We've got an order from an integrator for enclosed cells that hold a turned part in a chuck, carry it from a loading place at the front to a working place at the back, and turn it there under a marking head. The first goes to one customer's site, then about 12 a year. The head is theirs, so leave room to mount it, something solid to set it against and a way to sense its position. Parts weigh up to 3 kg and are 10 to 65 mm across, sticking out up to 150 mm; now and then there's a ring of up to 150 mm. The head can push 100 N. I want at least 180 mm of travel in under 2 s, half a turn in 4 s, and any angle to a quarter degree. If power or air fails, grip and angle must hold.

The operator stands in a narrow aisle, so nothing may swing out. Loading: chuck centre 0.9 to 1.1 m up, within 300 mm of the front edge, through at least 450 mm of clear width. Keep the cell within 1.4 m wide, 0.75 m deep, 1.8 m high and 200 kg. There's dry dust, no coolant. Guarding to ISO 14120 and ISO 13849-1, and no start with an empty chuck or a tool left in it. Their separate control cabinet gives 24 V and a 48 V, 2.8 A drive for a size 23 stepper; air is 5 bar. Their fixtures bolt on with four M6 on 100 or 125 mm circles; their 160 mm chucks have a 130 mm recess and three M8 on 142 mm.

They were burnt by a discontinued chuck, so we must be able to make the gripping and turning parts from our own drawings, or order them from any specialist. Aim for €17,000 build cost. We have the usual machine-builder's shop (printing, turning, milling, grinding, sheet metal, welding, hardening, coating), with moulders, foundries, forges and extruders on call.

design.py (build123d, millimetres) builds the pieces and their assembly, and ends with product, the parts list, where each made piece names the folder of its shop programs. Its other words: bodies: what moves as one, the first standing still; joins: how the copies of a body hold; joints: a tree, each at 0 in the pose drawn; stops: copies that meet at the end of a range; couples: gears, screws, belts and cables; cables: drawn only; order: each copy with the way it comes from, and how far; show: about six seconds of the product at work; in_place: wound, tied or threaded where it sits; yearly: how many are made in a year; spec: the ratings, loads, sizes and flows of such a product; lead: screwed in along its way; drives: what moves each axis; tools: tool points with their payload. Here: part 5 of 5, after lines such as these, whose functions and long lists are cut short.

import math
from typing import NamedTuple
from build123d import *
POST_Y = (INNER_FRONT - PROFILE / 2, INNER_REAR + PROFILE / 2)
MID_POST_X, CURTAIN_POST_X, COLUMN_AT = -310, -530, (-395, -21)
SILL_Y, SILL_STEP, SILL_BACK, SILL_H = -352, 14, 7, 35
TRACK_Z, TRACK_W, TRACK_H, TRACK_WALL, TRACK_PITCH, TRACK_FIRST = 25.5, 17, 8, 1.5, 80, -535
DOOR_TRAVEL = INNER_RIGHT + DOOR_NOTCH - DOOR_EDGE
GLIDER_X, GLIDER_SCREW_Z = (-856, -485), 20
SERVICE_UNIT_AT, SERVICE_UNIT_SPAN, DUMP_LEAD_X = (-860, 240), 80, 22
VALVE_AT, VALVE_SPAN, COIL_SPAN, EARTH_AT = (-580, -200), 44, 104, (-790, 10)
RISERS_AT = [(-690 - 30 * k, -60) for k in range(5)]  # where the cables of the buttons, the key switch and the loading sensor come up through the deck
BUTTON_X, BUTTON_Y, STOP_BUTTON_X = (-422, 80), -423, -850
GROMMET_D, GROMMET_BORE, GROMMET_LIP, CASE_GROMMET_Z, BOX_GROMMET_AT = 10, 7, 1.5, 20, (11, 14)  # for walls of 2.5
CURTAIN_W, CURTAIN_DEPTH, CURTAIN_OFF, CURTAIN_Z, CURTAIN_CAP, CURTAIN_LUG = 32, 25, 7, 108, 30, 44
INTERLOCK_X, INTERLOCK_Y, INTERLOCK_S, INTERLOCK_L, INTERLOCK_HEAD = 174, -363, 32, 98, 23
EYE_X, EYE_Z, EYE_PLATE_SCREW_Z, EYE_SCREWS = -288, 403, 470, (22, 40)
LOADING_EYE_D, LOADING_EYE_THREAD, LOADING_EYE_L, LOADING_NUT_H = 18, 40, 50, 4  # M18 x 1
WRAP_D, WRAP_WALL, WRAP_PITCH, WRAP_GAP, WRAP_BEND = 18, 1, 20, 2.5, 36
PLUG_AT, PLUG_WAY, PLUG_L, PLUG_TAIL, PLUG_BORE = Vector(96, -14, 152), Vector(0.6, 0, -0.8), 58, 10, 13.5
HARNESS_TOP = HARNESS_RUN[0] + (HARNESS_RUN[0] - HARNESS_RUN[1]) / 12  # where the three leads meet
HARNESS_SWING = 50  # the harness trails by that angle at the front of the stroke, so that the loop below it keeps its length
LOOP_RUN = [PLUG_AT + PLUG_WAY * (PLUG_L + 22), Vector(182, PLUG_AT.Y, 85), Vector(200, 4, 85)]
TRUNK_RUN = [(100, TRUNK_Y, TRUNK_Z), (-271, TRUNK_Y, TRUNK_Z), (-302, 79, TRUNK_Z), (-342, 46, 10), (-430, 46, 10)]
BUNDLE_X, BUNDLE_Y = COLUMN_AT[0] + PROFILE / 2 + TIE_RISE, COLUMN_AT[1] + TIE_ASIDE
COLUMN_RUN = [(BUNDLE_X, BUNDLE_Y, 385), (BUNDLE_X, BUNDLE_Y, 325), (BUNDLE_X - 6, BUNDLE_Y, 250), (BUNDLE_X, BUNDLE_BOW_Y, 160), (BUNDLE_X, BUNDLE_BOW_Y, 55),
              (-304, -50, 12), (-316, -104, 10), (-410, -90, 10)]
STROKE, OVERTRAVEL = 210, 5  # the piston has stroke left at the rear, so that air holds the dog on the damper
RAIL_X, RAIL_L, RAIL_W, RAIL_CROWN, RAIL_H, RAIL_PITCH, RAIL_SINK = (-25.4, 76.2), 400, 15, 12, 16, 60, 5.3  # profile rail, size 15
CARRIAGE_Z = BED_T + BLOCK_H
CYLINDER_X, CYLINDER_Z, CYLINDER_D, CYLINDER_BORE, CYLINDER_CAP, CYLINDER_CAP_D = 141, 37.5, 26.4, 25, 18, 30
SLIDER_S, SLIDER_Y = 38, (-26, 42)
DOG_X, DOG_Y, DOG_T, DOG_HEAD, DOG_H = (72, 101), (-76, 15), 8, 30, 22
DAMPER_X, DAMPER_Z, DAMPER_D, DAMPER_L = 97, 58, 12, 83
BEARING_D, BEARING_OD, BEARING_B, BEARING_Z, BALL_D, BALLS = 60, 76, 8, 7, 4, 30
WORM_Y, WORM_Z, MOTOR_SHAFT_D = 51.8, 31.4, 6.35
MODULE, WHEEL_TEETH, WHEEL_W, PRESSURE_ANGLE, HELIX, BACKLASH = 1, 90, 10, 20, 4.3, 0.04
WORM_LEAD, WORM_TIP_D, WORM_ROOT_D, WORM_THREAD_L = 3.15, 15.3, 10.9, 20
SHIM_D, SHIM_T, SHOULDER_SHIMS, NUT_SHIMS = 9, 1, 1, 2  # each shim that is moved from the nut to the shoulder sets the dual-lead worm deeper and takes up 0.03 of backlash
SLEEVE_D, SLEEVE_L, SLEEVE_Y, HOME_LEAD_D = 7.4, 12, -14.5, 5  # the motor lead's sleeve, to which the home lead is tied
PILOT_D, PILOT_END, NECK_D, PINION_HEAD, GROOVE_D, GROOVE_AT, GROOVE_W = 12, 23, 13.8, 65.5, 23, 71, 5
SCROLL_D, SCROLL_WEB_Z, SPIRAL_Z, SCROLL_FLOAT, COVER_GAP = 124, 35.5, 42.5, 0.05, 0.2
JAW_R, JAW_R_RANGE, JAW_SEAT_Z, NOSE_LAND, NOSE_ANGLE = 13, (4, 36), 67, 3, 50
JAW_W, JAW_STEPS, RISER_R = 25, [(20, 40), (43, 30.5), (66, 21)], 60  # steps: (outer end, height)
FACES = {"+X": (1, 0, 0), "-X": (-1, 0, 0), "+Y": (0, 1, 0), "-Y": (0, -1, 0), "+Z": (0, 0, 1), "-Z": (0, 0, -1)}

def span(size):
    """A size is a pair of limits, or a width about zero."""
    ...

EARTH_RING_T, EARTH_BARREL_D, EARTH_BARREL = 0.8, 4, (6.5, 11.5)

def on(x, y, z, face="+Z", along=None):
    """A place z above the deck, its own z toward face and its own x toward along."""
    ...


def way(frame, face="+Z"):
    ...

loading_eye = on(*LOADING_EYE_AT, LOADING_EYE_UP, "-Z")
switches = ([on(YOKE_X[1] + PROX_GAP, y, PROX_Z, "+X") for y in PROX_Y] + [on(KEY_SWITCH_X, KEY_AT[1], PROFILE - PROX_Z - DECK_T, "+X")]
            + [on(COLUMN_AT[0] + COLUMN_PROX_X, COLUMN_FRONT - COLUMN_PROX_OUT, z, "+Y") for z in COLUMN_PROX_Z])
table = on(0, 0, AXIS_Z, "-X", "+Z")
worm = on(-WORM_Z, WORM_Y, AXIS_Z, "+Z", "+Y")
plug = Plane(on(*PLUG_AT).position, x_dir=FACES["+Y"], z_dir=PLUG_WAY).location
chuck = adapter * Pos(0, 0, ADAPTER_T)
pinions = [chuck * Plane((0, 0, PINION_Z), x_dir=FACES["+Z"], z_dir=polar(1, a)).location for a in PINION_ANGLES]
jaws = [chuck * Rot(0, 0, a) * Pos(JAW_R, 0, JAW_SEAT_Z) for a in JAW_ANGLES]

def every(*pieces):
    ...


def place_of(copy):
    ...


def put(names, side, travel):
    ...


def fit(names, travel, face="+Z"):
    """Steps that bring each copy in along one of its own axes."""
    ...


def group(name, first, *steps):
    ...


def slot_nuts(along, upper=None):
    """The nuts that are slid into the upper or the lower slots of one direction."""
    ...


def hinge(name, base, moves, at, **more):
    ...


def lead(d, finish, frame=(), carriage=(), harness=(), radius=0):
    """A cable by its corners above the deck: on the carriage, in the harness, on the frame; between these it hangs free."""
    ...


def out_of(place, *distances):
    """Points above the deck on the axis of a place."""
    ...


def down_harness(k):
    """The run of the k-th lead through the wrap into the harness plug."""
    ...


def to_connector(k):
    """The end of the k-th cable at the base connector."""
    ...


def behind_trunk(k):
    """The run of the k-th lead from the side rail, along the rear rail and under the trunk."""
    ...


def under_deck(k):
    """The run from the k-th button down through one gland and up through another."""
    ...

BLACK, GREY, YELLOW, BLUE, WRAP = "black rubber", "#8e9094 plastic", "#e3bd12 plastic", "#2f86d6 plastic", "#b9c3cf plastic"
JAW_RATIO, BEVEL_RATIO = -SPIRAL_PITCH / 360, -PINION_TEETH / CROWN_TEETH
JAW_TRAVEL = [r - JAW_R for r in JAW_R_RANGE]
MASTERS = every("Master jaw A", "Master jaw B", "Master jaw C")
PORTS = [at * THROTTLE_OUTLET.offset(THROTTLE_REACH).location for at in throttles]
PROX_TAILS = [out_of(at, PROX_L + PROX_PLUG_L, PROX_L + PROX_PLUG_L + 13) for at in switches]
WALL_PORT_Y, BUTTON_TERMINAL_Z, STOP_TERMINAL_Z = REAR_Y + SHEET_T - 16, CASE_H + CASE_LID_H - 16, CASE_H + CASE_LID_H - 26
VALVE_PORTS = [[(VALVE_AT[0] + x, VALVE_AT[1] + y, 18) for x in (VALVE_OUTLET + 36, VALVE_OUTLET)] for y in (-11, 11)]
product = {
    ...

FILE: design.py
    "bodies": {
        "frame": ["Deck-1"],
        "door": every("Door", "Door glider", "Glider screw", "Door handle", "Handle screw", "Interlock key", "Key screw", "Key nut"),
        "carriage": every("Carriage plate", "Guide block", "Guide end cap", "Block screw", "Upright", "Upright screw", "Upright dowel", "Gusset", "Gusset screw",
                          "Yoke", "Yoke screw", "Drive screw", "Cylinder slider", "Stop dog", "Dog washer", "Dog screw",
                          "Table base", "Table screw", "Main bearing outer ring", "Outer clamp ring", "Outer ring screw", "Table dowel", "Needle cup", "Needle cage",
                          "Worm bearing outer ring", "Coupling housing", "Housing screw", "Housing dowel", "Motor stator", "Motor end cap", "Motor screw",
                          "Encoder body", "Encoder cover", "Encoder screw", "Home bracket", "Home bracket screw", "Reed switch", "Reed screw", "Reed nut",
                          "Motor tie", "Encoder tie") + ["Grease nipple-1"],
        "harness": every("Harness plug", "Harness socket", "Harness wrap"),
        "worm": every("Worm", "Worm shim", "Worm nut", "Worm bearing inner ring", "Coupling", "Motor rotor", "Encoder disc", "Encoder hub screw"),
        "spindle": every("Spindle", "Main bearing inner ring", "Main bearing balls", "Inner clamp ring", "Inner ring screw", "Worm wheel", "Wheel screw", "Table top", "Top screw",
                         "Top dowel", "Home magnet", "Adapter", "Adapter screw", "Chuck body", "Chuck bolt", "Lock pin", "Chuck cover", "Cover screw") + ["Grease nipple-2"],
        "scroll": ["Scroll-1"],
        **{f"pinion {k}": [f"Pinion-{k}"] for k in (1, 2, 3)},
        **{f"jaw {k}": [MASTERS[k - 1], f"Top jaw-{k}", f"Jaw screw-{2 * k - 1}", f"Jaw screw-{2 * k}"] for k in (1, 2, 3)},
    },
    "joins": [
        # MIG welds
        *[[f"Long tube-{k + 1}", f"Leg-{2 * (k % 2) + end}", "weld"] for k in range(4) for end in (1, 2)],
        *[[f"Short tube-{k + 1}", f"Leg-{k % 2 + end}", "weld"] for k in range(4) for end in (1, 3)],
        *[[f"Foot plate-{k}", f"Leg-{k}", "weld"] for k in (1, 2, 3, 4)],
        *[[pin, host, "press"] for piece, host in (("Upright dowel", "Carriage plate-1"), ("Top dowel", "Spindle-1"), ("Housing dowel", "Table base-1"),
                                                   ("Table dowel", "Upright-1"), ("Needle cup", "Table base-1"), ("Key bar", "Chuck key-1"),
                                                   ("Light pipe", "Sensor box lid-1")) for pin in every(piece)],
        *[[pin, "Deck-1", "press"] for pin in every("Post key", "Sub-plate dowel", "Key pin")],
        ["Coupling-1", "Worm-1", "clamp"], ["Coupling-1", "Motor rotor-1", "clamp"],
        *[[grommet, wall, "snap"] for grommet, wall in zip(every("Grommet", "Blind grommet"), ("Button box-1", "Button box-2", "Sensor box-1", "Button box-3"))],
        ["Home magnet-1", "Table top-1", "glue"], ["Chuck key-1", "Deck-1", "rests"],
        *[[tie, mount, "tie"] for tie, mount in zip(every("Cable tie"), every("Tie mount"))],
        *[[tie, wrap, "tie"] for tie, wrap in zip(every("Cable tie")[1:], 3 * ["Trunk wrap-1"] + ["Column wrap-1"])],
        *[[tie, host, "tie"] for tie, host in zip(every("Motor tie", "Encoder tie", "Tube tie"), every("Motor end cap", "Encoder cover", "Trunk wrap"))],
    ],
    "joints": [
        {"name": "slide", "type": "slide", "on": "frame", "moves": "carriage", "at": on(sum(RAIL_X) / 2, 0, CARRIAGE_Z).position, "axis": FACES["+Y"], "range": [-STROKE, 0]},
        hinge("rotation", "carriage", "spindle", table * Pos(0, 0, BEARING_Z + BEARING_B)),
        hinge("worm", "carriage", "worm", worm),
        # Grips 8 to 72 outside, 48 to 158 inside, and 66 to 176 with the top jaws turned round; beyond this range the jaws wind out of the scroll
        hinge("key", "spindle", "pinion 1", pinions[0] * Pos(0, 0, GROOVE_AT), range=[round(s / JAW_RATIO / BEVEL_RATIO) for s in JAW_TRAVEL]),
        hinge("scroll", "spindle", "scroll", chuck * Pos(0, 0, SPIRAL_Z)),
        *[hinge(f"pinion {k}", "spindle", f"pinion {k}", pinions[k - 1] * Pos(0, 0, GROOVE_AT)) for k in (2, 3)],
        *[{"name": f"jaw {k + 1}", "type": "slide", "on": "spindle", "moves": f"jaw {k + 1}", "at": at.position, "axis": way(at, "+X"), "range": JAW_TRAVEL} for k, at in enumerate(jaws)],
        {"name": "door", "type": "slide", "on": "frame", "moves": "door", "at": on(GLIDER_X[1], SILL_Y, TRACK_Z).position, "axis": FACES["+X"], "range": [0, DOOR_TRAVEL]},
        hinge("harness", "carriage", "harness", Plane(on(*HARNESS_TOP).position, z_dir=way(plug, "+Y")).location, range=[0, HARNESS_SWING], slack=True),
    ],
    "stops": [
        {"joint": "slide", "at": 0, "between": ["Stop dog-1", "Damper-1"]},  # its plunger follows the dog for 10 mm
        {"joint": "slide", "at": -STROKE, "between": ["Cylinder slider-1", "Cylinder tube-1"]},  # the piston on the end cap, after its air cushion
        {"joint": "door", "at": 0, "between": ["Door-1", "Side rail-1"]},
        {"joint": "door", "at": DOOR_TRAVEL, "between": ["Door-1", "Side rail-2"]},
    ],
    "couples": [
        {"follows": "worm", "drive": "rotation", "ratio": WHEEL_TEETH, "between": ["Worm-1", "Worm wheel-1"]},
        {"follows": "scroll", "drive": "key", "ratio": BEVEL_RATIO, "between": ["Scroll-1", "Pinion-1"]},
        *[{"follows": f"pinion {k}", "drive": "scroll", "ratio": 1 / BEVEL_RATIO, "between": [f"Pinion-{k}", "Scroll-1"]} for k in (2, 3)],
        *[{"follows": f"jaw {k + 1}", "drive": "scroll", "ratio": JAW_RATIO, "between": [jaw, "Scroll-1"]} for k, jaw in enumerate(MASTERS)],
        {"follows": "harness", "drive": "slide", "ratio": -HARNESS_SWING / STROKE, "cable": True},
    ],
    "drives": [
        # Bore 25 at 0.5 and at 0.7 MPa.
        {"joint": "slide", "by": ["Cylinder tube-1", "Cylinder slider-1"], "rated": 245, "peak": 343, "speed": 200, "brake": False},
        # 0.38 N m at 900 rpm, held to 0.5 N m by the drive when slow, through 90:1 at 40 % efficiency; the worm locks itself.
        {"joint": "rotation", "by": ["Motor stator-1", "Motor rotor-1"], "rated": 13.6, "peak": 18, "speed": 60, "brake": False},
    ],
    "tools": [{"on": "Chuck body-1", "at": (chuck * Pos(0, 0, JAW_SEAT_Z + JAW_STEPS[0][1])).position, "payload_kg": 3}],
    # Supplies, all fused in the separate control cabinet and brought through the base connector, whose earth pin is wired to the deck:
    #   48 V chopper, 2.8 A a phase: stepper (motor lead, harness plug, trunk).
    #   5 V 0.1 A: encoder (encoder lead, trunk) to the drive's counter.
    #   24 V 2 A: home reed switch (home lead, trunk), five proximity switches, part sensor through the sensor board, loading sensor, and touch buttons to inputs;
    #     both coils of the 5/3 valve and the dump valve from outputs. A cycle starts only with the chuck key in its holder and a part above the loading sensor.
    #   The door is the guard. A two-channel safety relay feeds the 48 V, the 5/3 valve and the dump valve only while the door interlock is made,
    #     the light curtain is clear and the emergency stop is out; none of the three is ever muted, so nothing is driven with the door open.
    #   Air at 0.5 MPa: service unit, 5/3 valve, two blue tubes, throttles, cylinder. With the coils dead the valve's middle position empties both chambers,
    #     and the hand-set catch holds the slide at the front while the chuck is keyed.
    #     Before each run to the rear the coil for the front comes on, then the soft-start dump valve, and 2 s later the coil for the rear takes over:
    #     the rear chamber is then full, and its throttle can brake.
    #     After a stop away from the front the same order brings the slide back slowly, and the 2 s count from the front switch.
    "cables": [
        lead(4.5, BLACK, carriage=[(-5.4, WORM_Y, 333), (4, WORM_Y, 333), (20, 34, 308)], harness=down_harness(0)),  # encoder
        lead(5, BLACK, carriage=[(8.8, 37.3, 291), (18, 37.3, 291), (26, 31, 294)], harness=down_harness(1)),  # motor
        lead(HOME_LEAD_D, BLACK, carriage=[(-39.5, 7, 235), (-39.5, 7, 284), (-12, 19.5, 291), (-2, 31.1, 291), (14, 31.1, 291), (23, 24, 294)], harness=down_harness(2), radius=30),  # home switch
        lead(12, WRAP, [*TRUNK_RUN, (-590, 20, 10), *to_connector(0)], harness=[PLUG_AT + PLUG_WAY * (PLUG_L - PLUG_TAIL), *LOOP_RUN],
             radius=WRAP_BEND),

        lead(4, BLUE, [*out_of(PORTS[0], 0, 15), (114, -284, 66), (192, -254, 56), (191, -226, 52), (190, 40, 52), (190, 68, 45), (142, 124, 45), (90, 124, 62),
                       (-230, 124, 62), (-262, 124, 70), (-290, 94, 72), (-352, 80, 42), (-450, 66, 26), *VALVE_PORTS[0]]),  # air to the front port
        lead(4, BLUE, [*out_of(PORTS[1], 0, 16), (88, 126, 90), (20, 126, 67), (-230, 126, 67), (-264, 126, 75), (-292, 97, 77), (-350, 92, 66), (-470, 70, 30), *VALVE_PORTS[1]]),  # air to the rear port
        lead(8, BLUE, [(SERVICE_UNIT_AT[0], y, SERVICE_UNIT_AT[1]) for y in (WALL_PORT_Y, 60)] + [(x, VALVE_AT[1], 18) for x in (SERVICE_UNIT_AT[0], VALVE_AT[0] - 22)]),  # air supply
        lead(6, GREY, [(-287, 90, 210), (-287, 90, 145), (-316, 82, 78), (-365, 72, 58), (-600, 50, 58), *to_connector(1)], radius=90),  # sensor board
        lead(2.5, GREY, [(EYE_X - 9, 95, 459), (MID_POST_X, 95, 459), (MID_POST_X, 95, 440), (MID_POST_X, 111, 420), (MID_POST_X, 111, 360),
                          (MID_POST_X, 94, 340), (-296, 91, 330), (-296, 91, 319)]),  # part sensor, in the post's slot
        lead(3, GREY, [*PROX_TAILS[0], (214, -196, 52), (190, -42, 58), (190, -8, 58), *behind_trunk(0)]),  # front end switch
        lead(3, GREY, [*PROX_TAILS[1], (214, 66, 50), (190, 84, 44), *behind_trunk(1)[2:]]),  # rear end switch
        lead(3.5, GREY, [(205, INTERLOCK_Y + INTERLOCK_L, 50), *behind_trunk(2)]),  # door interlock
        lead(4, YELLOW, [*PROX_TAILS[3], (-321, 6, 218), (-316, 12, 276), (-385, 12, 282), (-385, 12, 30), (-460, 16, 4), (-600, 36, 30), *to_connector(5)], radius=24),  # lower column switch
        lead(4, YELLOW, [*PROX_TAILS[4], (BUNDLE_X, BUNDLE_Y, 410), *COLUMN_RUN[1:], (-520, -115, 4), (-630, -115, 4), *to_connector(6)], radius=WRAP_BEND),  # upper column switch
        *[lead(4, BLACK, [(VALVE_AT[0], VALVE_AT[1] + y, z) for z in (44, 110)] + to_connector(k)) for k, y in zip((8, 7), span(COIL_SPAN))],  # the 5/3 valve's coils
        lead(4, BLACK, [(SERVICE_UNIT_AT[0] + DUMP_LEAD_X, y, SERVICE_UNIT_AT[1]) for y in (WALL_PORT_Y, 60)] + to_connector(13)),  # dump valve
        lead(6.5, YELLOW, [(-484, POST_Y[0], CURTAIN_Z - CURTAIN_CAP), *[(x, BUTTON_Y, CASE_GROMMET_Z) for x in (-498, -442)], (-427, BUTTON_Y, BUTTON_TERMINAL_Z)], radius=20),  # left curtain bar
        lead(6.5, YELLOW, [(154, POST_Y[0], CURTAIN_Z - CURTAIN_CAP), *[(x, BUTTON_Y, CASE_GROMMET_Z) for x in (155, 100)], (85, BUTTON_Y, BUTTON_TERMINAL_Z)], radius=20),  # right curtain bar
        *[lead(6, GREY, under_deck(k)) for k in range(3)],  # buttons with their curtain bars, and the emergency stop
        lead(3, GREY, [*PROX_TAILS[2], (*RISERS_AT[3], -45), (*RISERS_AT[3], 110), *to_connector(14)]),  # key switch
        lead(4, GREY, [*out_of(loading_eye, LOADING_EYE_L, LOADING_EYE_L + 36), (*RISERS_AT[4], -80), (*RISERS_AT[4], 110), *to_connector(15)]),  # loading sensor
        lead(2.5, "#7fb52a plastic", [(EARTH_AT[0], EARTH_AT[1] + s, EARTH_BARREL_D / 2) for s in (EARTH_BARREL[1], 36)] + to_connector(12)),  # earth
    ],
    # Screws of slide, table and chuck, all but the jaws', go in with medium threadlocker.
    "order": [
        # stand
        {"put": ["Leg-1"]}, put(["Long tube-1", "Long tube-3"], "+X", 20), put(["Short tube-1", "Short tube-3"], "+Y", 20), put(["Leg-2"], "+X", 20), put(["Leg-3"], "+Y", 20),
        put(["Long tube-2", "Long tube-4"], "+Y", 60), put(["Short tube-2", "Short tube-4"], "+X", 60), put(["Leg-4"], "+X", 60),
        put(every("Foot plate"), "-Z", 20), put(every("Foot nut"), "-Z", 20), put(every("Levelling foot"), "-Z", 90),
        put(["Deck-1"], "+Z", 30), *fit(every("Deck screw"), 90), *fit(every("Post key", "Sub-plate dowel", "Key pin", "Cable gland"), 20),
        group("rear sill", ["Rear rail-1"], put(slot_nuts("+X", False), "+X", 1200), put(["Mid post-1"], "+Z", 20), *fit(["Cross screw-1"], 60)),
        put(["@rear sill"], "+Z", 20), put(every("Side rail")[:2], "+Z", 20), put(slot_nuts("+Y", False), "-Y", 560), *fit(every("Bottom rail screw"), 60),
        *fit(every("Corner connector"), 27, "-X"), put(every("Front post", "Post", "Column"), "+Z", 70), *fit(every("Corner set screw"), 15),
        *fit(every("Post screw"), 100), put(slot_nuts("+Z"), "+Z", 700), put(["Jamb-1"], "+Y", 20), *fit(every("Jamb screw"), 20),
        # slide
        group("bed", ["Sub-plate-1"], put(["Damper post-1"], "+Z", 20), *fit(every("Damper post screw"), 30), put(every("Guide rail"), "+Z", 20), *fit(every("Rail screw"), 30),
              *[put([f"Guide block-{k + 1}", *every("Guide end cap")[2 * k:2 * k + 2]], "-Y", RAIL_L) for k in (1, 0, 3, 2)],
              group("cylinder", every("Cylinder tube", "Cylinder slider"), *fit(every("Cylinder foot"), 20, "+X"), *fit(every("Nose nut"), 20),
                    *[put([f"Throttle {part}-{k}" for part in ("body", "collet")], "+Z", 20) for k in (1, 2)]),
              put(["@cylinder"], "+Z", 60), *fit(every("Cylinder foot screw"), 20)),
        put(["@bed"], "+Z", 60), *fit(every("Sub-plate screw"), 30),
        group("bracket", ["Carriage plate-1"], *fit(every("Upright dowel"), 20), put(["Upright-1"], "+Z", 20), *fit(every("Upright screw"), 30),
              put(every("Gusset"), "+X", 20), *fit(every("Gusset screw"), 30), *fit(every("Table dowel"), 20)),
        {"put": ["@bracket"], "path": [[0, 0, 5], [-40, 0, 0], [0, 0, 60]]}, *fit(every("Block screw"), 20), put(["Damper-1"], "+Y", 90), put(["Damper nut-1"], "-Y", 70),
        *fit(every("Drive screw"), 20), put(["Yoke-1"], "+Z", 30), *fit(every("Yoke screw"), 40),
        put(["Stop dog-1"], "+Z", 30), *fit(every("Dog washer"), 20), *fit(every("Dog screw"), 40),
        put(["Catch post-1"], "+Z", 30), *fit(every("Catch post screw"), 90), *fit(every("Catch plunger"), 40),
        # rotary table
        group("table", ["Table base-1"],
              *[put([f"Main bearing {part}-{k}" for part in ("outer ring", "inner ring", "balls")], "+X", 30) for k in (2, 1)],
              put(["Outer clamp ring-1"], "+X", 20), *fit(every("Outer ring screw"), 20),
              put(every("Needle cup", "Needle cage"), "+Z", 120),
              group("spindle", ["Spindle-1"], put(["Worm wheel-1"], "+X", 40), *fit(every("Wheel screw", "Top dowel"), 20)),
              put(["@spindle"], "-X", 50), put(["Inner clamp ring-1"], "+X", 20), *fit(every("Inner ring screw"), 20),
              group("worm", ["Worm-1"], *[put([shim], "+Z", 60) for shim in every("Worm shim")[:SHOULDER_SHIMS]],
                    put(every("Worm bearing outer ring", "Worm bearing inner ring"), "+Z", 60),
                    *[put([shim], "+Z", 50) for shim in every("Worm shim")[SHOULDER_SHIMS:]], put(["Worm nut-1"], "+Z", 50)),
              {"put": ["@worm"], "path": [[0, 0, 7 * WORM_LEAD], [0, 0, 100]], "lead": WORM_LEAD, "at": worm.position},
              *fit(["Grease nipple-1"], 20),
              put(["Table top-1"], "-X", 20), *fit(every("Top screw"), 40), *fit(["Home magnet-1"], 10),
              *fit(every("Housing dowel"), 20), put(["Coupling housing-1"], "+Z", 30), *fit(every("Housing screw"), 50), put(["Coupling-1"], "+Z", 40),
              put(every("Motor stator", "Motor end cap", "Motor rotor"), "+Z", 30), *fit(every("Motor screw"), 20),
              put(every("Encoder body", "Encoder cover", "Encoder disc"), "+Z", 30), *fit(every("Encoder screw"), 10), *fit(every("Encoder hub screw"), 30),
              put(["Home bracket-1"], "-Y", 20), *fit(every("Home bracket screw"), 20), put(["Reed switch-1"], "-X", 20), *fit(every("Reed screw"), 20), *fit(every("Reed nut"), 10)),
        put(["@table"], "-X", 30), *fit(every("Table screw"), 60), put(["Adapter-1"], "-X", 20), *fit(every("Adapter screw"), 30),
        group("chuck", ["Chuck body-1"], *fit(MASTERS, 70, "+X"), put(["Scroll-1"], "+X", 60), *fit(every("Pinion"), 70), *fit(every("Lock pin"), 40, "-Z"),
              put(["Chuck cover-1"], "+X", 40), *fit(every("Cover screw"), 30), *fit(every("Top jaw"), 20), *fit(every("Jaw screw"), 60), *fit(["Grease nipple-2"], 20)),
        put(["@chuck"], "-X", 20), *fit(every("Chuck bolt"), 130),
        # sensors and valve
        *[step for k, (mount, at) in enumerate(zip(every("Switch bracket", "Lower plate", "Upper plate"), switches), 1)
          for step in (group(f"switch {k}", [mount], put([f"Proximity switch-{k}", f"Proximity plug-{k}"], way(at), 40), *fit(every("Switch nut")[k - 1::len(switches)], 30)),
                       put([f"@switch {k}"], way(place_of(mount)), 30))],
        *fit(every("Eye plate", "Stop block"), 20), *fit(every("Bracket screw", "Plate screw", "Stop block screw"), 30),
        *fit(["Part sensor-1"], 20), *fit(every("Part sensor screw"), 20), *fit(every("Tie mount", "Buffer"), 20), *fit(every("Tie mount screw"), 20),
        *fit(every("Loading sensor"), 60), *fit(every("Loading sensor nut"), 60),
        group("sensor box", ["Sensor box-1"], *fit(["Grommet-3"], 10), *fit(every("Board spacer"), 30), *fit(["Sensor board-1"], 30), *fit(every("Board screw"), 30),
              *fit(["Sensor box lid-1"], 10), *fit(every("Light pipe", "Sensor lid screw"), 20)),
        put(["@sensor box"], "-Y", 20), *fit(every("Sensor box screw"), 40),
        put(["Solenoid valve-1"], "+Z", 20), *fit(every("Valve screw"), 40), *[put(every(f"Earth {part}"), "+Z", 20) for part in ("terminal", "washer", "screw")],
        put(every("Harness plug", "Harness socket"), "-Y", 30),
        *[{"put": [wrap], "in_place": "wound"} for wrap in every("Harness wrap", "Trunk wrap", "Column wrap")],
        {"put": every("Cable tie", "Motor tie", "Encoder tie", "Tube tie"), "in_place": "tied"},
        # door between its two sills
        group("door", ["Partition-1"],
              *[step for k, sill in enumerate(every("Sill"))
                for step in (group(sill, [sill], put([f"Door track-{k + 1}"], "-Y", 30), *fit(every("Track screw")[7 * k:7 * k + 7], 20), put(every("Door glider")[2 * k:2 * k + 2], "-X", 520)),
                             put([f"@{sill}"], "-Y", 20))],
              *fit(every("Partition screw"), 20),
              group("leaf", ["Door-1"], put(["Door handle-1"], "-Y", 20), put(["Interlock key-1"], "+Y", 20), *fit(every("Handle screw", "Key screw"), 20), *fit(every("Key nut"), 10)),
              put(["@leaf"], "-Y", 30), *fit(every("Glider screw"), 20)),
        put(["@door"], "+Z", 700), *fit(every("Sill screw"), 90), put(every("Interlock body", "Interlock head"), "+Z", 20), *fit(every("Interlock screw"), 50),
        # upper frame and walls
        group("top frame", ["Rear rail-2"], put(["Corner cube-1"], "-X", 20), put(["Side rail-3"], "-Y", 20), put(slot_nuts("+Y", True)[:2], "-Y", 560),
              put(["Round corner cube-1"], "-Y", 20), put(["Front rail-1"], "+X", 20), put(slot_nuts("+X", True), "+X", 1200),
              put(["Corner cube-2"], "+X", 20), put(["Side rail-4"], "+X", 50), put(slot_nuts("+Y", True)[2:], "-Y", 560),
              put(["Round corner cube-2"], "+X", 50), *fit(every("Cube screw")[:8], 60)),
        put(["@top frame"], "+Z", 30), *fit(every("Cube screw")[8:] + every("Cross screw")[1:], 60),
        put(["Roof-1"], "+Z", 20), *fit(every("Header screw", "Column screw"), 30),
        group("rear wall", ["Rear wall-1"], put(every("Hatch", "Base connector", "Air service unit"), "+Y", 30),
              *fit(every("Hatch screw", "Connector screw", "Service unit screw"), 20), *fit(every("Hatch nut", "Connector nut"), 20)),
        put(["@rear wall"], "+Y", 30), put(["Side wall-1"], "-X", 20), put(["Side wall-2"], "+X", 20), *fit(every("Wall screw"), 20),
        # light curtain and buttons
        *[put([f"Curtain bar-{k}", f"Curtain window-{k}", *every("Curtain cap", "Curtain amber lamp", "Curtain indicator", "Curtain clear lamp")[k - 1::2]], "-Y", 50)
          for k in (1, 2)],
        *fit(every("Curtain screw"), 20),
        *fit(every("Button box"), 20), *fit(every("Box screw"), 50), *fit(["Grommet-1", "Grommet-2", "Blind grommet-1"], 10),
        *[step for k, button in enumerate(every("Touch button", "Emergency stop"), 1)
          for step in (group(f"button {k}", [f"Button box lid-{k}"], put([button], "+Z", 30), put([f"Button nut-{k}"], "-Z", 30)), put([f"@button {k}"], "+Z", 20))],
        *fit(every("Lid screw"), 70),
        group("key", ["Chuck key-1"], put(["Key bar-1"], "+X", 130)), {"put": ["@key"], "path": [[0, 0, 80], [0, -120, 0]]},
    ],
    "show": [
        {"move": {"slide": -STROKE}, "seconds": 1.1},
        {"move": {"key": 3240}, "seconds": 0.8},
        {"move": {"key": 0}, "seconds": 0.8},
        {"move": {"slide": 0}, "seconds": 1.1},
        {"move": {"rotation": 180}, "seconds": 3, "steady": True},
        {"move": {"door": DOOR_TRAVEL}, "seconds": 0.8},
        {"move": {"door": 0}, "seconds": 0.8},
    ],
    "spec": {
        "grams": 180000,
        "volts": 24,  # the stepper's chopper runs on 48 V
        "loads": [{"joint": "key", "newton_metres": 79}, {"joint": "rotation", "newton_metres": 13.6},
                  {"on": "Damper-1", "newtons": 480, "way": FACES["+Y"], "at": on(DAMPER_X, DOG_Y[1], DAMPER_Z).position}],
        "flows": [{"of": "air", "bar": 5, "in": (port * Pos(0, 0, -5)).position, "out": on(CYLINDER_X, y, CYLINDER_Z).position, "bore": 2.5}
                  for port, y in zip(PORTS, (SLIDER_Y[0] - STROKE - 2, SLIDER_Y[1] + 2))],
        "mates": [["Coupling housing-1", "NEMA 23"], ["Table top-1", "PCD 100"], ["Table top-1", "PCD 125"]],
    },
}
